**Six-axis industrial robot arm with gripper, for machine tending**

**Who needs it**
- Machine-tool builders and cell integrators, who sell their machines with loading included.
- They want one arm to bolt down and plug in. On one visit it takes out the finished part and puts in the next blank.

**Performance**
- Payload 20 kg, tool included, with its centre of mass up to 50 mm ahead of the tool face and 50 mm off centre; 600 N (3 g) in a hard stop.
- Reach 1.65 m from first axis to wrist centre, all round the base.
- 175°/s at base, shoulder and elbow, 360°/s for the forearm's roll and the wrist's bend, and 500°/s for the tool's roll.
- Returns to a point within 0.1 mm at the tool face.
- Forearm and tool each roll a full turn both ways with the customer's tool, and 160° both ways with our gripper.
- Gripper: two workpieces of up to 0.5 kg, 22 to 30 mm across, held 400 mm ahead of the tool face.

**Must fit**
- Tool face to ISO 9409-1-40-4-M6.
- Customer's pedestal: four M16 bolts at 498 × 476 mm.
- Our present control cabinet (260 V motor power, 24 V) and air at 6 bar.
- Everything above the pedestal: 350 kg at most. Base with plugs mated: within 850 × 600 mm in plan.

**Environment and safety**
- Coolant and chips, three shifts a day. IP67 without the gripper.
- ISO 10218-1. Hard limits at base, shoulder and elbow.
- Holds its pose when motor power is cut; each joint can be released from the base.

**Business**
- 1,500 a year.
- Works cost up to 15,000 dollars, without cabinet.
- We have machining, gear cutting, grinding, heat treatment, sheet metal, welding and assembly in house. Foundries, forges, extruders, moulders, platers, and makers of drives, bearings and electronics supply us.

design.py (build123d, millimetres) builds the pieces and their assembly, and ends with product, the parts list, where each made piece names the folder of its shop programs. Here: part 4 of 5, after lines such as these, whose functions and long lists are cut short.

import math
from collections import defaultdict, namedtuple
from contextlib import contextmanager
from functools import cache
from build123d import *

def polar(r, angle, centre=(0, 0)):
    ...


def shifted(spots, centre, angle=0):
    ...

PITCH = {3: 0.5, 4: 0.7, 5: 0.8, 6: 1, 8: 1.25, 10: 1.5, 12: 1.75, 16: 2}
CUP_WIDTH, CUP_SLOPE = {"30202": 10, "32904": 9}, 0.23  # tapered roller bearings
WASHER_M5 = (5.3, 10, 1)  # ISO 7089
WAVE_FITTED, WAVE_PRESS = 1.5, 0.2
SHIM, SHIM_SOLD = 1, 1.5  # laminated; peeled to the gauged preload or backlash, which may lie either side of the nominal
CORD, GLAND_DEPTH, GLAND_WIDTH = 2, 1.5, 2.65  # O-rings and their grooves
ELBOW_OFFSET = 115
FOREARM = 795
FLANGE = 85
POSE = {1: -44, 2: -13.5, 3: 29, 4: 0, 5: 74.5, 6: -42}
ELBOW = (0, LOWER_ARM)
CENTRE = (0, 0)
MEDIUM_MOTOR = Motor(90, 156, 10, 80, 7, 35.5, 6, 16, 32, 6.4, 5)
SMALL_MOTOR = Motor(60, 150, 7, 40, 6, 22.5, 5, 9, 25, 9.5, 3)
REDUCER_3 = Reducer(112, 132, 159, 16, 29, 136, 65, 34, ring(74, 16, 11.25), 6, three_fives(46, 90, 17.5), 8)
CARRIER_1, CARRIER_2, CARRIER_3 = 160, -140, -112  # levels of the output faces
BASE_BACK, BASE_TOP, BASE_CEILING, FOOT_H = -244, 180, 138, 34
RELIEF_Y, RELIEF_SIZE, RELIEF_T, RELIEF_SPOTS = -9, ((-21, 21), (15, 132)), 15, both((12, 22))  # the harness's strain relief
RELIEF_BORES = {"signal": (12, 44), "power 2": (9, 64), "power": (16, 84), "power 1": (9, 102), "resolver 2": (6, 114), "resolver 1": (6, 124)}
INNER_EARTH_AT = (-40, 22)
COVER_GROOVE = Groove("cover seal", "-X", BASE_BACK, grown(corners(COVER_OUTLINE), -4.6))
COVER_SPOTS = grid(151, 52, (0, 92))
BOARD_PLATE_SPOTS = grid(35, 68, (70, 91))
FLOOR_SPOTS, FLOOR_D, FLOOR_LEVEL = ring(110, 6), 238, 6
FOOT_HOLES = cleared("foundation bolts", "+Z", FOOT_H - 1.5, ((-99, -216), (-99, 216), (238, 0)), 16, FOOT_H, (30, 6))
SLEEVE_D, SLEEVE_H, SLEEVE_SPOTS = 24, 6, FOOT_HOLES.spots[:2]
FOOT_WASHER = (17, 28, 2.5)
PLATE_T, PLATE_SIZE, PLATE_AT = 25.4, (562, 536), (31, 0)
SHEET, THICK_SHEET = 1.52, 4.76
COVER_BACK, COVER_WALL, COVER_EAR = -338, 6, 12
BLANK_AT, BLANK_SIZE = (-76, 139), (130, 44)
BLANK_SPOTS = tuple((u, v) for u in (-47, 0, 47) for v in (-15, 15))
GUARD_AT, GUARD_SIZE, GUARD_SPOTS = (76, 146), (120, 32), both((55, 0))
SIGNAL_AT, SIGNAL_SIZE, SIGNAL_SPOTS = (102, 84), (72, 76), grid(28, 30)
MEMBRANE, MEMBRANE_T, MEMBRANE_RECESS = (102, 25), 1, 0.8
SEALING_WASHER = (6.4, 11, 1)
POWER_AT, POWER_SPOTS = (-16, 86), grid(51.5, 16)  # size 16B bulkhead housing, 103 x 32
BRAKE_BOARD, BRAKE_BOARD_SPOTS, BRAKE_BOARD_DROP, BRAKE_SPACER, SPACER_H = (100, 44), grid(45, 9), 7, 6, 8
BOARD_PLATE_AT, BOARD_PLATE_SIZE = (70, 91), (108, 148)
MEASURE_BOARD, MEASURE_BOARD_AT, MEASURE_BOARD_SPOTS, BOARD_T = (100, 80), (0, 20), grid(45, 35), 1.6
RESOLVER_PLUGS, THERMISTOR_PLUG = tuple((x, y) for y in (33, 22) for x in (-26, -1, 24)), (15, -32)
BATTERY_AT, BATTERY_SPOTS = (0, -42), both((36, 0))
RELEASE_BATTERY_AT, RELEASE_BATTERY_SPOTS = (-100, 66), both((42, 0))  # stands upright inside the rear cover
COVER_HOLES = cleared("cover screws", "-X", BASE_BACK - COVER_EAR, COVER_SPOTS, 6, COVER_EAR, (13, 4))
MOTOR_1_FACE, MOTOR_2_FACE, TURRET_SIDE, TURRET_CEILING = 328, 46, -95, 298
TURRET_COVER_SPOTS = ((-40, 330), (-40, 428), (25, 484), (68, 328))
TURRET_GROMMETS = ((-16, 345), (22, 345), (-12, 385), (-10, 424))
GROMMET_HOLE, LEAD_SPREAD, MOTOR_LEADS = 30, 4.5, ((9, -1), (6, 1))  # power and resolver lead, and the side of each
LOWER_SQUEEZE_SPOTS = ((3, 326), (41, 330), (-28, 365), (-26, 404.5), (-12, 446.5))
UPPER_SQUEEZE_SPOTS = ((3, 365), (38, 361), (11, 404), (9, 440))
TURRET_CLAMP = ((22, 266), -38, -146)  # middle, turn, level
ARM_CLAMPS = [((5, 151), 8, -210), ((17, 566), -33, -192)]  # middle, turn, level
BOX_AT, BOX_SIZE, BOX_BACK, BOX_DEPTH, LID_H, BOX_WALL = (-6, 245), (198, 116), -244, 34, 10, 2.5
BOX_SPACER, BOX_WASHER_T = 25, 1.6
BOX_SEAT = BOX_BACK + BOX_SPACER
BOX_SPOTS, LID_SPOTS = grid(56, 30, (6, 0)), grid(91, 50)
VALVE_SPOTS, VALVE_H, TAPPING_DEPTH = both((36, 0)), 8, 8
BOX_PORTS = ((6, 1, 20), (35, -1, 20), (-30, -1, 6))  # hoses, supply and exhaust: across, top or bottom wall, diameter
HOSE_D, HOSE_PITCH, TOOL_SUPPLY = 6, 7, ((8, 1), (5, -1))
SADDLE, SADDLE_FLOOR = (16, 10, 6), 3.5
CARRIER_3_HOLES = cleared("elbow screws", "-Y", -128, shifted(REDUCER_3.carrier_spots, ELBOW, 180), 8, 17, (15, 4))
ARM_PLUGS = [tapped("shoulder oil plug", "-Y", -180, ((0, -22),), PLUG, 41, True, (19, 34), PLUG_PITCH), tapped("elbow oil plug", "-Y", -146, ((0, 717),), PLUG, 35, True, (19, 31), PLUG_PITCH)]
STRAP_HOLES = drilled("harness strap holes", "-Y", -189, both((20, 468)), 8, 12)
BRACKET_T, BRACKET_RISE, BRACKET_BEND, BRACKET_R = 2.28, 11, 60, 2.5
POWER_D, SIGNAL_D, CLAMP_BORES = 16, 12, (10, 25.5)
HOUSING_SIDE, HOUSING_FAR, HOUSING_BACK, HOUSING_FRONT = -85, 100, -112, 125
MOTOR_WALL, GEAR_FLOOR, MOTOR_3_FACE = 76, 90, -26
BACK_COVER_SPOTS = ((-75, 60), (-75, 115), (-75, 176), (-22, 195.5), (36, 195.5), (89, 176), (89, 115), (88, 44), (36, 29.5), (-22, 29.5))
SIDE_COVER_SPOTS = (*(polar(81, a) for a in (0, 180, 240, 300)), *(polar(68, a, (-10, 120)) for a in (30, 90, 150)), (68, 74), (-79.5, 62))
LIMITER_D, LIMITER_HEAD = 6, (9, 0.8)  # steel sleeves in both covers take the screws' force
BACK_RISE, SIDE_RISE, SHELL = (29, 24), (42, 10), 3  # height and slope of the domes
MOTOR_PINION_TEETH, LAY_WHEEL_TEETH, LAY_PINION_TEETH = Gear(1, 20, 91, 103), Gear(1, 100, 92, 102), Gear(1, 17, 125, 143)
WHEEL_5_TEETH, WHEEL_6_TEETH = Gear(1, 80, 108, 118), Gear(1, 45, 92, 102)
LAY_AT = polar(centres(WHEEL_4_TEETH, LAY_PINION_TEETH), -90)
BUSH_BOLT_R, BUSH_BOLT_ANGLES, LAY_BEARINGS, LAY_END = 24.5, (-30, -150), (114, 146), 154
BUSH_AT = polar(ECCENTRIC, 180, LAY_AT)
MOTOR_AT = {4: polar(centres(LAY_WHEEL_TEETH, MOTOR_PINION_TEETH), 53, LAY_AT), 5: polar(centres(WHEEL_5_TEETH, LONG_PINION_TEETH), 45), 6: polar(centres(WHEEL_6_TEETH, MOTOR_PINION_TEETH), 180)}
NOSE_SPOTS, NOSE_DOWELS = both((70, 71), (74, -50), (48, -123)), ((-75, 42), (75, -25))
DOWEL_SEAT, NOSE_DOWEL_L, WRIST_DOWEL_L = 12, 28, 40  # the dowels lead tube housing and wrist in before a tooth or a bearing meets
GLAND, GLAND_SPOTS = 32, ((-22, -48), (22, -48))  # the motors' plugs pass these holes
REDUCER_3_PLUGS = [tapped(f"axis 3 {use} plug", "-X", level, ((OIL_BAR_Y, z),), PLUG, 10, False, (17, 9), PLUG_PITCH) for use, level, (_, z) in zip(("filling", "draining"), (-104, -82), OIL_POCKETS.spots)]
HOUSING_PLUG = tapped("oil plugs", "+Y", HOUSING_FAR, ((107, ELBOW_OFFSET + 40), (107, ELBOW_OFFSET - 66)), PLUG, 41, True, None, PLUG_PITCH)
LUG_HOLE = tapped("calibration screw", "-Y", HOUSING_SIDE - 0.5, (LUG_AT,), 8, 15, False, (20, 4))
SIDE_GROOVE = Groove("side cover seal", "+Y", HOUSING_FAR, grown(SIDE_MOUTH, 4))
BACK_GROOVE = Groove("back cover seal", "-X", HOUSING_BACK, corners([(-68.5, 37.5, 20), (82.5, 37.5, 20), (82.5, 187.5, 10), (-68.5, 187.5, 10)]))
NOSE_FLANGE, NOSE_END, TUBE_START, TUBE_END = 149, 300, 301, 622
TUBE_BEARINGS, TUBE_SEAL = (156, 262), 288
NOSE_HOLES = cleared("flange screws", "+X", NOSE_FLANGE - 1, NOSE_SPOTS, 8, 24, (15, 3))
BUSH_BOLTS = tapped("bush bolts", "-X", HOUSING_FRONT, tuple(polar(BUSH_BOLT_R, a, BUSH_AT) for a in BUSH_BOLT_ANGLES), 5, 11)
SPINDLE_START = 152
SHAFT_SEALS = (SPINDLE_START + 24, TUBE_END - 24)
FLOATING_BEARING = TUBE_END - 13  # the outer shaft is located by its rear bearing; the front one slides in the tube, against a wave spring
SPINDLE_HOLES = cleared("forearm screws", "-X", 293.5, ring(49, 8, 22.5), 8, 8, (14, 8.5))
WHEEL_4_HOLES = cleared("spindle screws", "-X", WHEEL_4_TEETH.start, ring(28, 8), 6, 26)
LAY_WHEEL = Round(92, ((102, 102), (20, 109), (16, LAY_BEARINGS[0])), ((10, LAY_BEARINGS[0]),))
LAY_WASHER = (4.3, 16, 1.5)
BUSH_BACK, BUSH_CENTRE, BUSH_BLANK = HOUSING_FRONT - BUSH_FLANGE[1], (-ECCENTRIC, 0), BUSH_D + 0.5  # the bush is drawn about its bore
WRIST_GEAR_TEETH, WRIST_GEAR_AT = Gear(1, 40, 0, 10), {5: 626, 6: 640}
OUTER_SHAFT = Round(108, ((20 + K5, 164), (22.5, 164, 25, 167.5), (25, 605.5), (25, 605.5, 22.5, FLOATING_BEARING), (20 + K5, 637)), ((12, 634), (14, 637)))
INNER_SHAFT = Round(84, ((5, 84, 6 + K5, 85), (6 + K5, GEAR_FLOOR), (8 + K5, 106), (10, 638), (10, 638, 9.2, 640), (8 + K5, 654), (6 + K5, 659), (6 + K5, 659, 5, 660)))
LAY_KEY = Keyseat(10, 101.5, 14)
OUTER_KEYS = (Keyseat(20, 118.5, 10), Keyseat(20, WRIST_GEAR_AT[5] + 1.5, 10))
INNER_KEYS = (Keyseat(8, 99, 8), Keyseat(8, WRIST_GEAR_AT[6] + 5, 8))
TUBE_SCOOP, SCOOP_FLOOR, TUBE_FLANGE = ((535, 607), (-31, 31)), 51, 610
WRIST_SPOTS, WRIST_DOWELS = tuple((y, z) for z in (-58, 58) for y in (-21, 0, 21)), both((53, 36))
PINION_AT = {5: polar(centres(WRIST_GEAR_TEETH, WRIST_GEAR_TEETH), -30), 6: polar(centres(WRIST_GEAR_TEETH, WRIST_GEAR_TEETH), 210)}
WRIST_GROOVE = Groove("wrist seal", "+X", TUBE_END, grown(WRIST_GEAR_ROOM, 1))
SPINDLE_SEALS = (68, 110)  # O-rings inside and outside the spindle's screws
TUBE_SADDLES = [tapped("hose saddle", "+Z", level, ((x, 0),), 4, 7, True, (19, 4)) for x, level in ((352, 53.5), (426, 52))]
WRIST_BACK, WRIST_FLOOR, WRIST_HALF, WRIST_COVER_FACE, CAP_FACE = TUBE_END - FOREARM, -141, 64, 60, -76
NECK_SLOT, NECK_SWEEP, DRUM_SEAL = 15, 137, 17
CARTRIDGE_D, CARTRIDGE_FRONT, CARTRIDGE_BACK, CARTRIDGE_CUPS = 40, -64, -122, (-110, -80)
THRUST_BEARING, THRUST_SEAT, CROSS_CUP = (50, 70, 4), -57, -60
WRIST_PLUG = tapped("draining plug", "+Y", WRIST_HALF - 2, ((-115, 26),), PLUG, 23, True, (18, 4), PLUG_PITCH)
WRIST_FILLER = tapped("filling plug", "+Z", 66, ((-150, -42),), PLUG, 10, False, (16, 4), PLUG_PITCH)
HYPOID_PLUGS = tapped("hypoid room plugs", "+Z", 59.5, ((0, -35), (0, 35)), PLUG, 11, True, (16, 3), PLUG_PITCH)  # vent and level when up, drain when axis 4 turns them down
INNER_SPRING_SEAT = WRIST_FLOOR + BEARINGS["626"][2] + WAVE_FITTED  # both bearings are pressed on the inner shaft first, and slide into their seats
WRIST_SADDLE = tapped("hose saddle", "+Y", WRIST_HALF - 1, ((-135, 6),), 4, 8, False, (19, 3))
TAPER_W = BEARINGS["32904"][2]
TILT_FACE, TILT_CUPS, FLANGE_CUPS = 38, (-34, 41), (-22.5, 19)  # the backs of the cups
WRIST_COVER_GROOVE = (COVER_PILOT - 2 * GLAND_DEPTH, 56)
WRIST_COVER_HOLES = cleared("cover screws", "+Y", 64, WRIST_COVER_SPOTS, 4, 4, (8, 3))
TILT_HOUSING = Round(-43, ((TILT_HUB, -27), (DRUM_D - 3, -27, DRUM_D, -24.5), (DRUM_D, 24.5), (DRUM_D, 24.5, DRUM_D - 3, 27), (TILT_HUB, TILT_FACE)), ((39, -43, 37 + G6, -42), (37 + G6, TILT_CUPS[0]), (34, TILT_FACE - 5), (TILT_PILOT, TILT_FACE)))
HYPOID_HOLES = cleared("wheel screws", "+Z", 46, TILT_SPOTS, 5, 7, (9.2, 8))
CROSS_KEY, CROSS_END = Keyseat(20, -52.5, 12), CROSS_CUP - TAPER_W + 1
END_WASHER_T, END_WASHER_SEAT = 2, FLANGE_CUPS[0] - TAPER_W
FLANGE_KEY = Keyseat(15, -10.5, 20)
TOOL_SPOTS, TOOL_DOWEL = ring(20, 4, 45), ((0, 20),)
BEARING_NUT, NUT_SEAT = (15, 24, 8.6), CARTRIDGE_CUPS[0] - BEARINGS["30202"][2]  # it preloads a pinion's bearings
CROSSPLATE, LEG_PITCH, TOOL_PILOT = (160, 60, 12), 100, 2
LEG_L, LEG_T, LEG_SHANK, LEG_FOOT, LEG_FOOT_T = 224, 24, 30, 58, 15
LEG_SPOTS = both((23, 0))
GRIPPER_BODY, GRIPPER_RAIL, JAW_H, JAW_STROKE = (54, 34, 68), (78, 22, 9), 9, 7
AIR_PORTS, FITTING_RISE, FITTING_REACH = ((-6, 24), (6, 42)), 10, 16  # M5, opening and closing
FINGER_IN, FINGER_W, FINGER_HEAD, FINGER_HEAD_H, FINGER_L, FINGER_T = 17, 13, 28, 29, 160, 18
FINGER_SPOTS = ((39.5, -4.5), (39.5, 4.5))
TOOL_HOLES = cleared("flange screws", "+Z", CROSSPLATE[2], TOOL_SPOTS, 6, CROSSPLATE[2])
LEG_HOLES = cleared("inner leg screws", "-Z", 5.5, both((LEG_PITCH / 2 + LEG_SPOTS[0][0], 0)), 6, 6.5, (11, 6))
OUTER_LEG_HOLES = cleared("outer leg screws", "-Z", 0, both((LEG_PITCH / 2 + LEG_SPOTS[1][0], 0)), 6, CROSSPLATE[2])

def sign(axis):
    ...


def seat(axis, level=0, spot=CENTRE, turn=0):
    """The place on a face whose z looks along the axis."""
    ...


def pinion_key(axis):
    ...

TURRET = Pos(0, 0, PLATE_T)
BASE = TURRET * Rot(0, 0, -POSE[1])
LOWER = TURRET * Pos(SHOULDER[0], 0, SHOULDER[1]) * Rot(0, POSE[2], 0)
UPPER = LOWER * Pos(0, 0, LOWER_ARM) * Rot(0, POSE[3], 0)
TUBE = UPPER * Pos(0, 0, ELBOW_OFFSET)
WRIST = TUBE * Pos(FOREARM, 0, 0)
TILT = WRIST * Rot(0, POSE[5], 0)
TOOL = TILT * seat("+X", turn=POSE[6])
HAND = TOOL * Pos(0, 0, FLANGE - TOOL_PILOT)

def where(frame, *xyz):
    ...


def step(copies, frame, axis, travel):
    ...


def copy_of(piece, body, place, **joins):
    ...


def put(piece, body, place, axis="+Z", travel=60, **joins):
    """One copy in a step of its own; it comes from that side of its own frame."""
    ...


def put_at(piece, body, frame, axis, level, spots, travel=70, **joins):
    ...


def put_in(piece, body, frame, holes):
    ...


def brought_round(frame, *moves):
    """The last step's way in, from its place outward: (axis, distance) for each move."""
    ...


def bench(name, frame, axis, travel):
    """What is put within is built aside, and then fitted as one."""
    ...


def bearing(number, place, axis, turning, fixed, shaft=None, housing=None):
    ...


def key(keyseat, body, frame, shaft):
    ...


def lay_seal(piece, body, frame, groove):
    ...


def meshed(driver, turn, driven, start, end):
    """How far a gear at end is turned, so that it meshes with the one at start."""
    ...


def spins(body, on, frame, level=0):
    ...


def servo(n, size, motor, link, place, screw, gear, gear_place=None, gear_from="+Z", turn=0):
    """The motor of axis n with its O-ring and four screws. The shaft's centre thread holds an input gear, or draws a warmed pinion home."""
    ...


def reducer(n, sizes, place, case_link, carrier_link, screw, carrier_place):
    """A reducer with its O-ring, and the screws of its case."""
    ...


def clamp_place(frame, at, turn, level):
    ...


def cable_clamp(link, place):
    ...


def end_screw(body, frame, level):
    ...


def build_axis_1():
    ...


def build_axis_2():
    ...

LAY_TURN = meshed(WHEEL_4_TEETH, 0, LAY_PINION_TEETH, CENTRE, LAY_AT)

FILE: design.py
def build_tubular_shaft_unit():
    axis, bush, lay = TUBE * seat("+X"), TUBE * seat("+X", 0, LAY_AT), TUBE * seat("+X", 0, LAY_AT, LAY_TURN)
    put("Tube housing", "elbow", TUBE)
    bearing("7014", axis * Pos(0, 0, TUBE_BEARINGS[1]), "+Z", "forearm", "elbow", "Tube spindle-1", "Tube housing-1")
    put("Lip seal 120x140x10", "elbow", TUBE * seat("-X", TUBE_SEAL + 10), "-Z", press="Tube housing-1")
    with bench("forearm", TUBE, "+X", 180):
        put("Forearm tube", "forearm", TUBE)
        for d in SPINDLE_SEALS:
            put(f"O-ring {d}x2", "forearm", axis * Pos(0, 0, TUBE_START + GLAND_DEPTH / 2), "-Z")
        put("Tube spindle", "forearm", axis, "-Z")
        put_at("Screw M8x20", "forearm", TUBE, "-X", SPINDLE_HOLES.level, SPINDLE_HOLES.spots, 170)
        # Three seals on the shafts keep the oil of axis 4 and that of the wrist out of the tube.
        put("Lip seal 25x38x7", "forearm", TUBE * seat("-X", SHAFT_SEALS[0]), press="Tube spindle-1")
        put("Lip seal 25x38x7", "forearm", TUBE * seat("+X", SHAFT_SEALS[1]), press="Forearm tube-1")
        put("Outer shaft", "outer shaft", axis, "-Z", 560)
        lay_seal("Wrist seal", "forearm", TUBE, WRIST_GROOVE)
        bearing("6004", axis * Pos(0, 0, SPINDLE_START), "-Z", "outer shaft", "forearm", "Outer shaft-1", "Tube spindle-1")
        put("Wave spring 6004", "forearm", axis * Pos(0, 0, FLOATING_BEARING - WAVE_FITTED))
        bearing("6004", axis * Pos(0, 0, FLOATING_BEARING), "+Z", "outer shaft", "forearm", "Outer shaft-1")
        put_at(f"Dowel 6x{WRIST_DOWEL_L}", "forearm", TUBE, "+X", TUBE_END - DOWEL_SEAT, WRIST_DOWELS, press="Forearm tube-1")
    bearing("7014", axis * Pos(0, 0, TUBE_BEARINGS[0]), "-Z", "forearm", "elbow", "Tube spindle-1", "Tube housing-1")
    put("Shim 70x80", "forearm", axis * Pos(0, 0, TUBE_BEARINGS[0] - SHIM), "-Z")
    put("Wave spring 6001", "elbow", TUBE * seat("-X", LAY_END + WAVE_FITTED, BUSH_AT))
    # The wheel's rim lies in the window of the bush, so they go in together.
    with bench("axis 4 gears", TUBE, "-X", 90):
        put("Eccentric bush", "elbow", bush)
        with bench("lay shaft", TUBE, "+X", 90):
            put("Lay shaft", "lay shaft", lay)
            for level, end in zip(LAY_BEARINGS, ("-Z", "+Z")):
                bearing("6001", lay * Pos(0, 0, level), end, "lay shaft", "elbow", "Lay shaft-1")
            key(LAY_KEY, "lay shaft", lay, "Lay shaft-1")
        put("Axis 4 wheel", "forearm", axis, "+Y")
    put_in("Screw M6x35", "forearm", TUBE, WHEEL_4_HOLES)
    put_at("Bush washer", "elbow", TUBE, "-X", BUSH_BACK, BUSH_BOLTS.spots)
    put_at("Bush bolt", "elbow", TUBE, "-X", BUSH_BACK - WASHER_M5[2], BUSH_BOLTS.spots)
    key(OUTER_KEYS[0], "outer shaft", axis, "Outer shaft-1")
    key(OUTER_KEYS[1], "outer shaft", axis, "Outer shaft-1")
    put("Axis 5 wheel", "outer shaft", axis, "-Z", press="Outer shaft-1")
    put("Lay wheel", "lay shaft", lay, "-Z")
    put("Lay washer", "lay shaft", lay * seat("-Z", LAY_WHEEL.start))
    put_at("Button screw M4x10", "lay shaft", lay, "-Z", LAY_WHEEL.start - LAY_WASHER[2], [CENTRE])
    put("Outer shaft gear", "outer shaft", axis * Pos(0, 0, WRIST_GEAR_AT[5]), press="Outer shaft-1")
    with bench("inner shaft", TUBE, "-X", 580):
        put("Inner shaft", "inner shaft", axis)
        key(INNER_KEYS[0], "inner shaft", axis, "Inner shaft-1")
        put("Axis 6 wheel", "inner shaft", axis, "-Z", press="Inner shaft-1")
        bearing("626", axis * Pos(0, 0, INNER_SHAFT.start), "-Z", "inner shaft", "elbow", "Inner shaft-1")
    put("Lip seal 10x14x3", "outer shaft", TUBE * seat("+X", OUTER_SHAFT.inside[0][1]), press="Outer shaft-1")
    key(INNER_KEYS[1], "inner shaft", axis, "Inner shaft-1")
    put("Inner shaft gear", "inner shaft", axis * Pos(0, 0, WRIST_GEAR_AT[6]), press="Inner shaft-1")
    bearing("626", WRIST * seat("+X", WRIST_FLOOR), "+Z", "inner shaft", "forearm", "Inner shaft-1")
    spins("outer shaft", "forearm", axis, SPINDLE_START)
    spins("lay shaft", "elbow", lay, LAY_BEARINGS[0])
    spins("inner shaft", "forearm", axis, WRIST_GEAR_AT[6])


def fit_cartridge(n):
    fixed, body, gear = WRIST * seat("+X", 0, PINION_AT[n]), f"pinion {n}", WRIST_GEAR_AT[n] - FOREARM
    turning = fixed * Rot(0, 0, meshed(WRIST_GEAR_TEETH, 0, WRIST_GEAR_TEETH, CENTRE, PINION_AT[n]))
    put("Shim 35x39", "forearm", fixed * Pos(0, 0, CARTRIDGE_FRONT - SHIM), "-Z", 130)
    with bench(f"cartridge {n}", WRIST, "-X", 170):
        sleeve = put("Pinion cartridge", "forearm", fixed)
        for way, cup in zip(("-Z", "+Z"), CARTRIDGE_CUPS):
            bearing("30202", fixed * seat(way, cup), "+Z", body, "forearm", f"Hypoid {n} pinion-1", sleeve)
        shaft = put(f"Hypoid {n} pinion", body, turning, travel=130)
        put("Bearing nut", body, turning * seat("-Z", NUT_SEAT))
        key(pinion_key(n), body, turning, shaft)
    put("Lock ring", "forearm", fixed, "-Z")
    put("Wrist gear", body, turning * Pos(0, 0, gear), "-Z", press=shaft)
    spins(body, "forearm", fixed, CARTRIDGE_BACK)


def build_wrist():
    cross, drum = TILT * seat("+Y", turn=180), TILT * seat("+Y")
    put("Wrist housing", "forearm", WRIST)
    put("Wave spring 626", "forearm", WRIST * seat("-X", INNER_SPRING_SEAT))  # stuck in with grease
    put("Shim 50x70", "forearm", cross * Pos(0, 0, THRUST_SEAT), travel=140)  # sets the mesh of hypoid 6
    put("Thrust bearing", "forearm", cross * Pos(0, 0, THRUST_SEAT + SHIM), travel=140)
    with bench("cross shaft", WRIST, "+Y", 160):
        put("Bevel pinion", "cross shaft", cross)
        put("Shim 20x25", "cross shaft", cross * Pos(0, 0, TILT_CUPS[0]), "-Z")  # sets the bevel pinion
        bearing("32904", cross * seat("-Z", TILT_CUPS[0]), "+Z", "cross shaft", "tilt", "Bevel pinion-1")
        key(CROSS_KEY, "cross shaft", cross, "Bevel pinion-1")
        put("Hypoid 6 wheel", "cross shaft", cross, "-Z", press="Bevel pinion-1")
    put("Shim 20x25", "cross shaft", cross * Pos(0, 0, CROSS_CUP), "-Z")  # preloads the cross shaft
    bearing("32904", cross * seat("-Z", CROSS_CUP), "+Z", "cross shaft", "forearm", "Bevel pinion-1", "Wrist housing-1")
    end_screw("cross shaft", cross, CROSS_CUP - TAPER_W)
    spins("cross shaft", "tilt", cross, TILT_HOUSING.start)
    fit_cartridge(6)
    put("Lip seal 85x100x7", "forearm", WRIST * seat("-Y", -DRUM_SEAL - 1), "-Z", 110, press="Wrist housing-1")
    with bench("tilt housing", WRIST, "+Y", 120):
        put("Tilt housing", "tilt", drum)
        put("Bevel wheel", "flange", TOOL, press="Tool flange-1")
        brought_round(TILT, ("+X", 15.75), ("+Y", 80))
        put("Shim 31x36", "tilt", TOOL * Pos(0, 0, FLANGE_CUPS[0]), "-Z")  # sets the bevel wheel
        bearing("32904", TOOL * seat("-Z", FLANGE_CUPS[0]), "+Z", "flange", "tilt", "Bevel wheel-1", "Tilt housing-1")
        bearing("32904", TOOL * seat("+Z", FLANGE_CUPS[1]), "+Z", "flange", "tilt", "Tool flange-1", "Tilt housing-1")
        put("Lip seal 25x38x7", "tilt", TOOL * seat("-Z", FLANGE_CUPS[1] + TAPER_W + 7), "-Z", press="Tilt housing-1")
    with bench("tool flange", TOOL, "+Z", 120):
        put("Tool flange", "flange", TOOL)
        put("Shim 15x19", "flange", TOOL, "-Z")  # preloads the flange
        key(FLANGE_KEY, "flange", TOOL, "Tool flange-1")
    end_screw("flange", TOOL, END_WASHER_SEAT)
    put("Sealing cap", "tilt", TOOL * seat("-Z", FLANGE_CUPS[0] - CUP_WIDTH["32904"]), press="Tilt housing-1")
    put("Lip seal 85x103x8", "forearm", WRIST * seat("+Y", DRUM_SEAL), press="Wrist housing-1")
    put("Wheel shim", "tilt", drum * Pos(0, 0, TILT_FACE))  # sets the mesh of hypoid 5
    put("Hypoid 5 wheel", "tilt", drum)
    put_in("Screw M5x16", "tilt", drum, HYPOID_HOLES)
    bearing("32904", drum * Pos(0, 0, TILT_CUPS[1]), "+Z", "forearm", "tilt", "Wrist cover-1", "Hypoid 5 wheel-1")
    with bench("wrist cover", WRIST, "+Y", 50):
        put("Wrist cover", "forearm", WRIST * seat("+Y"))
        put("Shim 20x25", "forearm", WRIST * seat("+Y", TILT_CUPS[1] + TAPER_W), "-Z")  # preloads the tilt housing
        put(f"O-ring {WRIST_COVER_GROOVE[0]:g}x2", "forearm", WRIST * seat("+Y", WRIST_COVER_GROOVE[1] + GLAND_WIDTH / 2), "-Z")
    put_in("Button screw M4x12", "forearm", WRIST, WRIST_COVER_HOLES)
    fit_cartridge(5)
    put("Wrist cap", "forearm", WRIST * seat("+Y"), "-Z", press="Wrist housing-1")
    for plug in (WRIST_PLUG, WRIST_FILLER, HYPOID_PLUGS):
        put_in("Oil plug", "forearm", WRIST, plug)


def build_upper_arm():
    put("Elbow housing", "elbow", UPPER)
    reducer(3, REDUCER_3, UPPER * seat("+Y", CARRIER_3), "elbow", "lower arm", "Screw M6x25", LOWER * seat("+Y", CARRIER_3, ELBOW))  # the housing is warmed to 60 C, which opens its seat by 0.12
    put_at(f"Dowel 6x{NOSE_DOWEL_L}", "elbow", TUBE, "+X", HOUSING_FRONT - DOWEL_SEAT, NOSE_DOWELS, press="Elbow housing-1")
    for kind, spot in zip(("Power", "Signal"), GLAND_SPOTS):
        put_at(f"{kind} gland", "elbow", UPPER, "+X", HOUSING_FRONT, [spot])
    with bench("tubular shaft unit", TUBE, "+X", 90):
        build_tubular_shaft_unit()
    put_at("Screw M8x40", "elbow", TUBE, "+X", NOSE_HOLES.level, NOSE_SPOTS)
    # Motors 5 and 6 come after the wrist, so that both shafts can be turned by hand until their teeth enter.
    with bench("wrist", WRIST, "+X", 80):
        build_wrist()
    for side, spots in (("-Z", WRIST_SPOTS[:3]), ("+Z", WRIST_SPOTS[3:])):
        put_at("Screw M8x30", "forearm", TUBE, "-X", TUBE_FLANGE, spots)
        brought_round(TUBE, ("-X", 34), (side, 120))
    for n, pinion, wheel, turn, centre in ((6, "Short pinion", WHEEL_6_TEETH, 0, CENTRE), (5, "Long pinion", WHEEL_5_TEETH, 0, CENTRE), (4, "Short pinion", LAY_WHEEL_TEETH, LAY_TURN, LAY_AT)):
        turn = meshed(wheel, turn, MOTOR_PINION_TEETH, centre, MOTOR_AT[n])
        servo(n, "Small", SMALL_MOTOR, "elbow", TUBE * seat("+X", MOTOR_WALL, MOTOR_AT[n]), "Screw M5x14", pinion, TUBE * seat("+X", 0, MOTOR_AT[n], turn), turn=turn)
    servo(3, "Medium", MEDIUM_MOTOR, "elbow", UPPER * seat("-Y", MOTOR_3_FACE, CENTRE, 180), "Screw M6x20", "Reducer 3 input gear")
    for plug in (HOUSING_PLUG, *REDUCER_3_PLUGS):
        put_in("Oil plug", "elbow", UPPER, plug)
    put_in("Screw M8x12", "elbow", UPPER, LUG_HOLE)
    lay_seal("Back cover seal", "elbow", UPPER, BACK_GROOVE)
    lay_seal("Side cover seal", "elbow", UPPER, SIDE_GROOVE)
    for name, side, face, spots in (("Elbow back cover", "-X", HOUSING_BACK, BACK_COVER_SPOTS), ("Elbow side cover", "+Y", HOUSING_FAR, SIDE_COVER_SPOTS)):
        with bench(name.lower(), UPPER, side, 60):
            cover = put(name, "elbow", UPPER * seat(side, face, turn=180))
            put_at("Compression limiter", "elbow", UPPER, side, face, spots, press=cover)
        put_at("Button screw M4x10", "elbow", UPPER, side, face + sign(side) * (SHELL + LIMITER_HEAD[1]), spots)


def on_cover(at, level=COVER_BACK):
    return BASE * seat("-X", level, at, 180)


BOARD_PLATE = on_cover(BOARD_PLATE_AT, BASE_BACK)
MEASURE_PLACE = BOARD_PLATE * Pos(*MEASURE_BOARD_AT, SPACER_H)
BRAKE_PLACE = on_cover(GUARD_AT, COVER_BACK + 8 + BRAKE_SPACER + BOARD_T)


def build_electrics():
    with bench("measurement unit", BASE, "-X", 60):
        put("Board plate", "base", BOARD_PLATE)
        step([copy_of("Standoff", "base", BOARD_PLATE * Pos(*spot), press="Board plate-1") for spot in shifted(MEASURE_BOARD_SPOTS, MEASURE_BOARD_AT)], BOARD_PLATE, "-Z", 20)
        put("Measurement board", "base", MEASURE_PLACE)
        put_at("Button screw M3x6", "base", MEASURE_PLACE, "+Z", BOARD_T, MEASURE_BOARD_SPOTS)
        put("Battery", "base", BOARD_PLATE * Pos(*BATTERY_AT, SHEET))
        put_at("Button screw M3x8", "base", BOARD_PLATE, "+Z", SHEET + 2, shifted(BATTERY_SPOTS, BATTERY_AT))
        put_at("Lock nut M3", "base", BOARD_PLATE, "-Z", 0, shifted(BATTERY_SPOTS, BATTERY_AT))
    put_at("Button screw M4x10", "base", BASE, "-X", BASE_BACK - SHEET, BOARD_PLATE_SPOTS)
    put("Strain relief", "base", on_cover((RELIEF_Y, 0), BASE_BACK))
    put_at("Screw M5x25", "base", BASE, "-X", BASE_BACK - RELIEF_T, shifted(RELIEF_SPOTS, (RELIEF_Y, 0)))
    put("Earth terminal", "base", on_cover(INNER_EARTH_AT, BASE_BACK))
    put_at("Button screw M6x12", "base", BASE, "-X", BASE_BACK - 1, [INNER_EARTH_AT])
    lay_seal("Rear cover seal", "base", BASE, COVER_GROOVE)
    with bench("rear cover", BASE, "-X", 120):
        put("Rear cover", "base", BASE)
        put_at("Board spacer", "base", BASE, "+X", COVER_BACK + 8, shifted(BRAKE_BOARD_SPOTS, GUARD_AT), 110)
        put("Brake release board", "base", BRAKE_PLACE, "-Z", 110)
        put_at("Button screw M3x6", "base", BRAKE_PLACE, "-Z", 0, BRAKE_BOARD_SPOTS, 110)
        put("Button membrane", "base", on_cover(GUARD_AT, COVER_BACK + MEMBRANE_RECESS))
        for piece, at, spots, thickness in (("Blanking plate", BLANK_AT, BLANK_SPOTS, THICK_SHEET), ("Signal plate", SIGNAL_AT, SIGNAL_SPOTS, THICK_SHEET), ("Power connector", POWER_AT, POWER_SPOTS, 4), ("Button guard", GUARD_AT, GUARD_SPOTS, SHEET)):
            put(piece, "base", on_cover(at))
            put_at(f"Button screw M4x{10 if thickness == SHEET else 12}", "base", on_cover(at), "+Z", thickness, spots, 90)
        put("Signal connector", "base", on_cover(SIGNAL_AT, COVER_BACK - THICK_SHEET))
        put("Release sign", "base", on_cover(GUARD_AT) * seat("+Y", GUARD_SIZE[1] / 2, (0, 14.5)), travel=40, glue="Button guard-1")
        release = BASE * seat("+X", COVER_BACK + 8, RELEASE_BATTERY_AT, 90)
        put("Release battery", "base", release, travel=110)
        put_at("Button screw M3x6", "base", release, "+Z", 2, RELEASE_BATTERY_SPOTS, 110)
    put_at("Sealing washer", "base", BASE, "-X", COVER_HOLES.level, COVER_SPOTS, 110)
    put_at("Screw M6x22", "base", BASE, "-X", COVER_HOLES.level - SEALING_WASHER[2], COVER_SPOTS, 110)
    # Floor plate, turret cover and connector plates lie on liquid sealant in place of gaskets
    put("Floor plate", "base", BASE * seat("-Z", FLOOR_LEVEL))
    put_at("Button screw M5x10", "base", BASE, "-Z", FLOOR_LEVEL - SHEET, FLOOR_SPOTS)
    put("Turret cover", "turret", TURRET * seat("-Y", MOTOR_2_FACE + THICK_SHEET), "-Z")
    put_at("Button screw M4x12", "turret", TURRET, "+Y", MOTOR_2_FACE + THICK_SHEET, TURRET_COVER_SPOTS)
    for kind, spot in zip(("Signal", "Power", "Motor", "Motor"), TURRET_GROMMETS):
        put(f"{kind} grommet", "turret", TURRET * seat("+Y", MOTOR_2_FACE, spot), snap="Turret cover-1")
    outside = MOTOR_2_FACE + 2 * THICK_SHEET
    for half, spots in (("Lower", LOWER_SQUEEZE_SPOTS), ("Upper", UPPER_SQUEEZE_SPOTS)):
        put(f"{half} squeeze plate", "turret", TURRET * seat("-Y", outside), "-Z")
        put_at("Button screw M4x10", "turret", TURRET, "+Y", outside, spots)
    cable_clamp("turret", clamp_place(TURRET, *TURRET_CLAMP))
    for clamp in ARM_CLAMPS:
        cable_clamp("lower arm", clamp_place(LOWER, *clamp))


GRIPPER_AT = [HAND * Pos(s * LEG_PITCH / 2, 0, CROSSPLATE[2] + LEG_L) * Rot(0, 0, 90 - 90 * s) for s in (-1, 1)]
JAW_AT = [gripper * Pos(0, 0, GRIPPER_BODY[2] + GRIPPER_RAIL[2]) * Rot(0, 0, turn) for gripper in GRIPPER_AT for turn in (0, 180)]


def build_tooling():
    rim = BOX_BACK - BOX_DEPTH
    put_at("Box spacer", "lower arm", LOWER, "-Y", BOX_SEAT, shifted(BOX_SPOTS, BOX_AT))
    with bench("valve box", LOWER, "-Y", 60):
        put("Valve box", "lower arm", LOWER * seat("+Y", rim, BOX_AT))
        inside = BOX_SIZE[1] / 2 - BOX_WALL - BOX_DEPTH / 2 * math.tan(math.radians(1.5))
        for kind, axis, (x, wall, _) in zip(("Hose", "Supply"), ("+Z", "-Z"), BOX_PORTS):
            put(f"{kind} grommet", "lower arm", LOWER * seat(axis, BOX_AT[1] + wall * inside, (BOX_AT[0] + x, rim + BOX_DEPTH / 2)), snap="Valve box-1")
    put_at("Box washer", "lower arm", LOWER, "-Y", BOX_BACK - BOX_WALL, shifted(BOX_SPOTS, BOX_AT))
    put_at("Button screw M6x12", "lower arm", LOWER, "-Y", BOX_BACK - BOX_WALL - BOX_WASHER_T, shifted(BOX_SPOTS, BOX_AT))
    put("Valve block", "lower arm", LOWER * seat("-Y", BOX_BACK - BOX_WALL - VALVE_H, BOX_AT))
    put_at("Tapping screw", "lower arm", LOWER, "-Y", BOX_BACK - 2 * BOX_WALL - VALVE_H, shifted(VALVE_SPOTS, BOX_AT))
    put("Valve box lid", "lower arm", LOWER * seat("-Y", rim, BOX_AT))
    put_at("Tapping screw", "lower arm", LOWER, "-Y", rim - BOX_WALL, shifted(LID_SPOTS, BOX_AT))
    for frame, hole in [(TUBE, hole) for hole in TUBE_SADDLES] + [(WRIST, WRIST_SADDLE)]:
        put_in("Hose saddle", "forearm", frame, hole)
        put_at("Button screw M4x10", "forearm", frame, hole.axis, hole.level + SADDLE_FLOOR, hole.spots)
    put_at("Dowel 6x12", "flange", TOOL, "+Z", FLANGE - 7, TOOL_DOWEL, press="Tool flange-1")
    with bench("gripper", HAND, "+Z", 40):
        put("Crossplate", "flange", HAND)
        for k, place in enumerate(GRIPPER_AT):
            with bench(f"gripper leg {k + 1}", HAND, "+Z", 40):
                put("Gripper leg", "flange", place * Pos(0, 0, -LEG_L))
                jaws = {f"jaw {j + 1}": JAW_AT[j] for j in (2 * k, 2 * k + 1)}
                step([copy_of("Gripper body", "flange", place)] + [copy_of("Gripper jaw", *jaw) for jaw in jaws.items()], HAND, "+Z", 30)
                put_at("Screw M5x25", "flange", place, "-Z", -LEG_FOOT_T, LEG_SPOTS)
                brought_round(HAND, ("-Z", 30), ("-Y", 60))
                for port in AIR_PORTS:
                    put("Air fitting", "flange", place * seat("+X", GRIPPER_BODY[0] / 2, port))
                for body, jaw in jaws.items():
                    put("Finger", body, jaw * Pos(0, 0, JAW_H))
                    put_at("Screw M4x35", body, jaw, "+Z", JAW_H + FINGER_HEAD_H, FINGER_SPOTS)
        put_in("Button screw M6x20", "flange", HAND, LEG_HOLES)
        put_in("Button screw M6x25", "flange", HAND, OUTER_LEG_HOLES)
    put_in("Screw M6x20", "flange", HAND, TOOL_HOLES)
    brought_round(HAND, ("+Z", 30), ("-Y", 150))


build_axis_1()
build_axis_2()
with bench("upper arm", UPPER, "+Y", 80):
    build_upper_arm()
put_in("Screw M8x30", "lower arm", LOWER, CARRIER_3_HOLES)
for plug in ARM_PLUGS:
    put_in("Oil plug", "lower arm", LOWER, plug)
build_electrics()
build_tooling()
# On site it is the robot that is craned on to the plate
with bench("mounting plate", BASE, "-Z", 60):
    put("Mounting plate", "base", BASE * Pos(0, 0, -PLATE_T))
    put_at("Guide sleeve", "base", BASE, "+Z", 0, SLEEVE_SPOTS, press="Mounting plate-1")
for foot, side in zip(FOOT_HOLES.spots, ("-Y", "+Y", "+X")):
    for fastener, height in (("Foot washer", 0), ("Foundation bolt", FOOT_WASHER[2])):
        put_at(fastener, "base", BASE, "+Z", FOOT_HOLES.level + height, [foot])
        brought_round(BASE, ("+Z", 70), (side, 300))


# ================================================================ harness and hoses
FRAMES = {"base": BASE, "turret": TURRET, "lower arm": LOWER, "elbow": UPPER, "forearm": WRIST, "flange": HAND}


def via(body, *points, frame=None):
    return [(body, Vector(where(frame or FRAMES[body], *p))) for p in points]


def through_clamp(body, clamp, bore):
    height = BRACKET_RISE + BRACKET_T + CLAMP_BORES[bore]
    return via(body, *((0, y, height) for y in (-17, -10, 10, 17)), frame=clamp_place(FRAMES[body], *clamp))


def cable(d, finish, *runs):
    """A lead that flows through its points."""
    points = [p for run in runs for p in run]
    ways = [(b[1] - a[1]).normalized() for a, b in zip(points, points[1:])]
    through = [[body, [round(c, 2) for c in at], [round(c, 3) for c in (before + after).normalized()]] for (body, at), before, after in zip(points, ways[:1] + ways, ways + ways[-1:])]
    return {"d": d, "finish": finish, "through": through}


def wrapped(d, *runs):
    """A bundle, and the spiral band round it."""
    points = [p for run in runs for p in run]
    path = Edge.make_spline([at for _, at in points])
    count, side, core, band = 12 * round(path.length / (2 * d)), Vector(0, 1, 0), [], []
    for k in range(count + 1):
        at, way = path @ (k / count), path % (k / count)
        body = min(points, key=lambda p: (p[1] - at).length)[0]
        side = (side - way * side.dot(way)).normalized()
        u, v = polar(d / 2 - 0.5, 60 * k)
        core.append((body, at))
        band.append((body, at + side * u + way.cross(side) * v))
    return cable(d, BLACK, core[::12]), cable(4, BLACK, band)


def tie(body, at, axis, r=9):
    return cable(2, BLACK, via(body, *((*polar(r, 60 * k), 0) for k in range(7)), frame=FRAMES[body] * Pos(*at) * seat(axis)))


def through_relief(name):
    return via("base", *((BASE_BACK - x, RELIEF_Y, RELIEF_BORES[name][1]) for x in (RELIEF_T + 8, RELIEF_T, 0, -10)))


def round_neck(r, z):
    return via("turret", *((*polar(r, a), z) for a in range(130, 256, 25)))


def motor_lead(d, side, n):
    """From the harness's break-out behind the elbow's glands to the power (side -1) or resolver (side 1) socket of motor n."""
    start = [(60, 22 * side + 20, -60), (20, 50 + 12 * side, -66), (-45, 62 + 12 * side, -52), (-64, 70 + 8 * side, 0)]
    if n == 3:
        return cable(d, BLACK, via("elbow", *start, (-54, 84, 50 + 6 * side), (-36, 108 + 5 * side, 95), (16 * side - 8, 108 + 5 * side, 104), (16 * side, 104, 80), (16 * side, 104, 61)))
    y, z = MOTOR_AT[n][0] + 12 * side, MOTOR_AT[n][1] + ELBOW_OFFSET
    return cable(d, BLACK, via("elbow", *start, (-80, 14 + 8 * n - 10 * side, 46), (-112, (y + 40) / 2, 68), (-124, 0.85 * y, z - 16), (-106, y, z), (-86, y, z)))

def up_the_tube(n, side):
    """From the power connector (side -1) or the measurement board (side 1) to the turret, for motor 1 or 2."""
    x, y = (2 * n - 3) * (16 - side), 3 + 8 * side
    if side < 0:
        start = via("base", (-316, -32, 114 - 19 * n), (-296, -28, 122 - 25 * n)) + through_relief(f"power {n}")
    else:
        start = via("base", (*RESOLVER_PLUGS[n - 1], 9), (*RESOLVER_PLUGS[n - 1], 34), (44, 30 - 10 * n, 52), (72, 24 - 10 * n, 42), frame=MEASURE_PLACE) + through_relief(f"resolver {n}")
    return start + via("base", (-120, y, 112 - 32 * n), (x - 34, y, 116 - 26 * n), (x, y, 130), (x, y, 170)) + via("turret", *((*shifted([(x, y)], CENTRE, -POSE[1])[0], z) for z in (280, 318)))


def turret_lead(n, d, side):
    x, z = TURRET_GROMMETS[4 - n][0] + side * LEAD_SPREAD, TURRET_GROMMETS[4 - n][1]
    out, socket = [(x, MOTOR_2_FACE + y, z) for y in (-16, -6, 8, 20)], 16 * side
    if n == 2:
        return cable(d, BLACK, up_the_tube(n, side), via("turret", (x, 4, 362), *out, (0, 230, 445 + socket), (40, 288, 445 + socket), (73, 288, 445 + socket)))
    return cable(d, BLACK, up_the_tube(n, side), via("turret", (x, -8, 395), *out, (-30, 110, 490), (socket - 110, 135, 556), (socket - 120, 104, 570), (socket - 120, 77, 570)))


def air_hose(k):
    """From one of the valves' four outlets over the elbow to the sleeve that hangs from the wrist.
    The loop from the last tie on the lower arm to the first saddle is free, and long enough for all of axis 3 with half a turn of axis 4."""
    s, t = HOSE_PITCH * (k // 2), HOSE_PITCH * (k % 2)
    rise, ((x, z),) = SADDLE[2] + HOSE_D / 2, WRIST_SADDLE.spots
    port = [(HOSE_PITCH / 2 - s, BOX_BACK - (BOX_DEPTH - HOSE_PITCH) / 2 - t, up) for up in (290, 297, 307, 318)]
    return cable(HOSE_D, BLUE, via("lower arm", (12 - 8 * k, -261.5, 267), *port, (-8 - s, -224 - t, 390), (-2 - s, -219 - t, 461), (-s, -232 - t, 516), (12 - s, -274 - t / 2 - s / 2, 546 - t)),
                 via("elbow", (82 - s + t / 2, -322 - t - s / 2, -118), (106 - s, -316 - t, -70), (152 - s, -215 - t, 30 + t), (190 - s, -118 - t, 127 + t), (238 - s, -12 - t, 250 + s + t / 2), (270 + t / 2, 22 - t, 274 + s), (295 + s, 30 - t, 252 + s / 2), (306 + s, 16 - t, 210 + s / 2), (324 + s / 2, 6 - t, 185 + s)),
                 via("forearm", *((hole.spots[0][0] - FOREARM, HOSE_PITCH / 2 - t, hole.level + rise + s) for hole in TUBE_SADDLES), (-300, 46 + s, 42 + t), (-215, 76 + s, 14 + t)),
                 via("forearm", (x, WRIST_SADDLE.level + rise + s, z + t - HOSE_PITCH / 2), (t - 119, 76 + s, -24), (t - 116, 76 + s, -55)))


def gripper_hose(s, k):
    """From that sleeve down the leg on side s to the fitting in port k."""
    x, y, z, apart = s * ((LEG_PITCH + GRIPPER_BODY[0]) / 2 + FITTING_RISE), s * AIR_PORTS[k][0], CROSSPLATE[2] + LEG_L + AIR_PORTS[k][1] - FITTING_REACH, HOSE_PITCH * (1 - k)
    over = ((84, -6, 40), (76, 17, 54)) if s > 0 else ((60, -22, 26 + apart), (24, -24, 20 + apart), (-21 - apart, -23, 30))
    return cable(HOSE_D, BLUE, via("flange", (89, -24, 24), *over, (s * (46 + apart), s * 17, 84), (s * (50 + apart), s * 17, 160), (s * (76 + apart), s * 17, 200), (x, y, z - 12), (x, y, z - 2), (x, y, z + 8)))


# On the lower arm, two ties bind the hoses to the harness, and a strap through the arm's wall holds both; a third tie stands in a loop above the clamp.
BUNDLE_TIES = ((432, ((8, -195), (17, -204), (0, -230), (-14, -230), (-19, -203))), (516, ((2, -195), (11, -205), (3, -242), (-11, -242), (-17, -217))))
STRAP = ((0, -177), (18, -177), (20, -190), (9, -208), (1, -229), (-12, -229), (-22, -210), (-20, -190), (-18, -177))
TIE_TAIL = ((24, 582), (15, 594), (10, 607), (14, 619), (24, 620), (30, 611), (28, 594), (24, 582))
BLACK, BLUE, EARTH, STEEL = "black rubber", "#1478d2 plastic", "#8cb41e plastic", "stainless steel"
# Supply, all from the controller's cabinet, which fuses each rail, and whose two-channel stop and gate circuit cuts motor power and the brakes' lift line:
#   motor power, 3 x 260 V, 20 A peak on axes 1 and 2, 10 A on axis 3, 6 A on axes 4 to 6: power connector, power harness, each motor's power socket
#   earth: power connector, a wire of its own to the terminal on the base, and a core of each power lead to its motor's case
#   brakes, 24 V 2.2 A, and their lift line: power connector, brake release board J1; its outputs J2 join the power harness to the six brakes
#   brake buttons while the cabinet is dead: 24 V battery on J3 of that board, behind a diode; it feeds nothing else
#   measurement, 24 V 0.1 A: signal connector, measurement board J1; 7.2 V battery on J2; resolvers on J3 to J8 and thermistors on J9 by the signal harness
#   gripper, 24 V 0.1 A and air at 6 bar: a lead and a hose in the wrapped bundle to the valve block; from each valve an opening and a closing hose to its gripper
# The harness is made on a board, with all its plugs. It is fed in from the base, motor plugs first; strain relief, grommets, squeeze plates and glands are split, and close round it.
# The gripper's hoses lie outside the forearm, tied to three saddles. While they are fitted, the controller limits axes 4 and 6 to half a turn each way.
CABLES = [
    cable(POWER_D, BLACK, via("base", (-316, -16, 86), (-296, -14, 85)), through_relief("power"), via("base", (-120, -14, 66), (-50, -11, 72), (0, -10, 128), (0, -10, 170)),
          via("turret", (8, -8, 280), (8, -8, 308), (21, 26, 344), (22, 40, 345), (22, 54, 345), (22, 68, 345), (10, 135, 316), (-40, 146, 262)), round_neck(138, 246),
          through_clamp("turret", TURRET_CLAMP, 0), via("turret", (81, -185, 321), (150, -212, 358)), via("lower arm", (22, -228, -41), (36, -230, 0), (26, -230, 60)),
          through_clamp("lower arm", ARM_CLAMPS[0], 0), via("lower arm", (2, -228, 200), (6, -218, 250), (18, -212, 318), (36, -212, 352), (28, -208, 392), (8, -204, 430), (-4, -204, 490)),
          through_clamp("lower arm", ARM_CLAMPS[1], 0), via("lower arm", (80, -205, 648)),
          via("elbow", (140, -170, 85), (193, -135, 156), (250, -108, 176), (262, -98, 122), (246, -80, 50), (222, -40, -24), *((x, *GLAND_SPOTS[0]) for x in (170, 150, 114, 100)), (60, -2, -60))),
    cable(SIGNAL_D, BLACK, via("base", (16, -6, 40), (48, -34, 52), (73, -62, 44), frame=MEASURE_PLACE), through_relief("signal"), via("base", (-120, 8, 60), (-50, 10, 72), (0, 10, 128), (0, 10, 170)),
          via("turret", (-10, 4, 280), (-10, 4, 312), (-15, 28, 344), (-16, 40, 345), (-16, 54, 345), (-16, 68, 345), (-24, 140, 312), (-62, 150, 250)), round_neck(150, 238),
          through_clamp("turret", TURRET_CLAMP, 1), via("turret", (81, -200, 314), (154, -226, 350)), via("lower arm", (32, -238, -46), (48, -238, 0), (32, -244, 60)),
          through_clamp("lower arm", ARM_CLAMPS[0], 1), via("lower arm", (-12, -235, 192), (-18, -216, 246), (-16, -208, 318), (-24, -206, 370), (-12, -204, 427), (-16, -212, 496)),
          through_clamp("lower arm", ARM_CLAMPS[1], 1), via("lower arm", (86, -216, 640)),
          via("elbow", (146, -180, 74), (196, -146, 144), (256, -120, 166), (274, -102, 118), (260, -74, 44), (236, -10, -24), *((x, *GLAND_SPOTS[1]) for x in (176, 150, 114, 100)), (60, 42, -60))),
    *[motor_lead(d, side, n) for n in (3, 4, 5, 6) for d, side in ((7, -1), (5, 1))],
    *[turret_lead(n, d, side) for n in (2, 1) for d, side in MOTOR_LEADS],
    cable(4, EARTH, via("base", (-316, -46, 80), (-280, -44, 78), (-250, INNER_EARTH_AT[0], 58), (BASE_BACK - 3, INNER_EARTH_AT[0], INNER_EARTH_AT[1] + 20))),
    cable(6, BLACK, via("base", (-316, 10, 92), (-296, 14, 96)), via("base", (26, -24, -34), (26, -20, -10), frame=BRAKE_PLACE)),
    cable(6, BLACK, via("base", (-14, -20, -10), (-12, -26, -30), frame=BRAKE_PLACE), via("base", (-284, 30, 96), (-294, 2, 80), (-316, 0, 78))),
    cable(3, BLACK, via("base", (-311, -100, 103), (-311, -98, 112), (-306, -60, 119), (-303, -10, 120)), via("base", (40, -24, -22), (40, -20, -10), frame=BRAKE_PLACE)),
    *[cable(5, BLACK, via("base", (x, y, 9), (x, y, 24), (16, -6, 40), frame=MEASURE_PLACE)) for x, y in (*RESOLVER_PLUGS[2:], THERMISTOR_PLUG)],
    cable(6, BLACK, via("base", (-326, *SIGNAL_AT), (-305, *SIGNAL_AT)), via("base", (-24, -32, 34), (-24, -32, 9), frame=MEASURE_PLACE)),
    *[cable(1.6, colour, via("base", (30, -42 - x, 12), (40 + x, -40 - x, 16), (38 + x, -22, 30), frame=BOARD_PLATE), via("base", (29 + x, -32, 20), (29 + x, -32, 8), frame=MEASURE_PLACE)) for colour, x in (("red plastic", 0), (BLACK, 2.5))],
    cable(24, BLACK, via("base", (-420, *POWER_AT), (-450, *POWER_AT), (-560, -16, 14), (-650, -16, 13 - PLATE_T))),
    cable(10, BLACK, via("base", (-398, *SIGNAL_AT), (-430, *SIGNAL_AT), (-550, 80, 4), (-650, 60, 6 - PLATE_T))),
    *[air_hose(k) for k in range(4)],
    *[cable(d, BLACK, via("lower arm", start, *((29 + side * LEAD_SPREAD, -261, z) for z in (198, 192, 183, 170)), (31 + 3 * side, -262, 138), (22, -258, 104))) for (d, side), start in zip(TOOL_SUPPLY, ((22, -261.5, 228), (10, -270, 214)))],
    *wrapped(28, via("lower arm", (22, -258, 104), (24, -262, 24)), via("turret", (212, -268, 401), (272, -268, 319), (322, -290, 230), (330, -292, 170), (285, -300, 135), (196, -300, 125), (95, -320, 138), (44, -338, 118), (30, -356, 60), (40, -400, 0), (70, -480, 16 - PLATE_T))),
    *wrapped(24, via("forearm", (-116, 82, -50), (-103, 78, -125), (-104, 76, -205), (-112, 62, -290)), via("flange", (184, -22, 150), (138, -24, 56), (112, -24, 22), (89, -24, 24))),
    *[gripper_hose(s, k) for s in (-1, 1) for k in (0, 1)],
    *[cable(2, BLACK, via("flange", *((s * LEG_PITCH / 2 + x, s * y, z) for x, y in ((0, -13.5), (-16, -13), (-16.5, 12), (0, 21), (16.5, 12), (16, -13), (0, -13.5))))) for s, z in ((1, 64), (1, 180), (-1, 74), (-1, 136))],
    *[tie("forearm", (hole.spots[0][0] - FOREARM + 5.4, 0, hole.level + SADDLE_FLOOR + 9), "+X") for hole in TUBE_SADDLES],
    tie("forearm", (WRIST_SADDLE.spots[0][0] - 5.4, WRIST_SADDLE.level + SADDLE_FLOOR + 9, WRIST_SADDLE.spots[0][1]), "+X"),
    *[cable(2, BLACK, via("lower arm", *((x, y, z) for x, y in (*loop, loop[0])))) for z, loop in BUNDLE_TIES],
    cable(3, BLACK, via("lower arm", *((x, y, STRAP_HOLES.spots[0][1]) for x, y in (*STRAP, STRAP[0])))),
    cable(2, BLACK, via("lower arm", *((x, -236, z) for x, z in TIE_TAIL))),
    tie("elbow", (272, 18.5, 277.5), "+X", 10),
    *[cable(3, STEEL, via("turret", *((*polar(r, a), z) for r, z in ((143, 262), (153, 252), (158, 238), (150, 229), (140, 228))))) for a in (214, 240)],
]


# ================================================================ the product
WHITE = "#e6e6e4 paint"
PAINTED_OVER = [f"Screw {size}" for size in ("M6x12", "M6x25", "M8x25", "M8x30", "M8x40", "M10x30", "M10x35")]
IRON, CAST_ALUMINIUM, ALUMINIUM, SHAFT_STEEL, CARBON_STEEL, FREE_STEEL, SHEET_STEEL = "ductile iron", "aluminium A356", "aluminium 6061-T6", "alloy steel 42CrMo4", "steel C45", "free-cutting steel 11SMnPb30", "steel DC01"
NITRIDING_STEEL = "nitriding steel 31CrMoV9"  # for the last stage of axis 4, whose flanks bear the most
FLANK_HRC, NITRIDE_DEPTH = {SHAFT_STEEL: 55, NITRIDING_STEEL: 62}, {1: 0.2, 2: 0.3}  # by steel, by module
MADE = {
    (IRON, WHITE): ["Base", "Turret", "Lower arm", "Tube housing", "Forearm tube"],
    (CAST_ALUMINIUM, WHITE): ["Elbow housing", "Wrist housing"],
    (CAST_ALUMINIUM, "#1c1a1c paint"): ["Rear cover"],
    (SHAFT_STEEL, "steel"): ["Tube spindle", "Outer shaft", "Inner shaft", "Axis 1 wheel", "Axis 1 pinion", "Lay wheel", "Short pinion", "Long pinion", "Axis 5 wheel", "Axis 6 wheel", "Outer shaft gear", "Inner shaft gear", "Wrist gear"],
    (NITRIDING_STEEL, "steel"): ["Axis 4 wheel", "Lay shaft"],
    (SHAFT_STEEL, "nickel"): ["Tool flange"],
    (SHAFT_STEEL, "zinc steel"): ["Stop pin"],
    (CARBON_STEEL, "nickel"): ["Tilt housing"],
    (FREE_STEEL, "steel"): ["Pinion cartridge", "Lock ring", "Eccentric bush"],
    (FREE_STEEL, WHITE): ["Calibration pin"],
    (CARBON_STEEL, "steel"): ["Cable tube", "Guide sleeve"],
    (ALUMINIUM, WHITE): ["Wrist cap", "Wrist cover"],
    (ALUMINIUM, "aluminium"): ["Crossplate", "Gripper leg", "Finger"],
    ("mild steel S235", "#d8d6cc paint"): ["Mounting plate"],
    (SHEET_STEEL, WHITE): ["Clamp bracket"],
    ("aluminium 5052-H32", WHITE): ["Turret cover", "Lower squeeze plate", "Upper squeeze plate"],
    (SHEET_STEEL, "zinc steel"): ["Floor plate", "Board plate"],
    ("aluminium 5052-H32", "#38383c paint"): ["Blanking plate", "Signal plate"],
    ("stainless steel 304", "stainless steel"): ["Button guard"],
    ("PC-ABS V0", "#e6e6e4 plastic"): ["Elbow back cover", "Elbow side cover", "Valve box", "Valve box lid"],
    ("rubber NBR", "black rubber"): ["Buffer", "Damper"],
    ("silicone", "black rubber"): ["Button membrane"],
    ("FR4", "green"): ["Measurement board", "Brake release board"],
}
BEARING_KINDS = {"7014": ("angular contact ball", 600), "6814": ("deep groove ball", 140), "30202": ("tapered roller", 54), "32904": ("tapered roller", 56)}  # with their grams


def thread(d, start, end, spot=CENTRE, male=False, pitch=None):
    return {"male": male, "d": d, "pitch": pitch or PITCH[d], "from": [*spot, start], "to": [*spot, end]}


def bought(name, material, finish, grams, *threads):
    return {"bought": name, "material": material, "finish": finish, "grams": grams, **({"threads": list(threads)} if threads else {})}
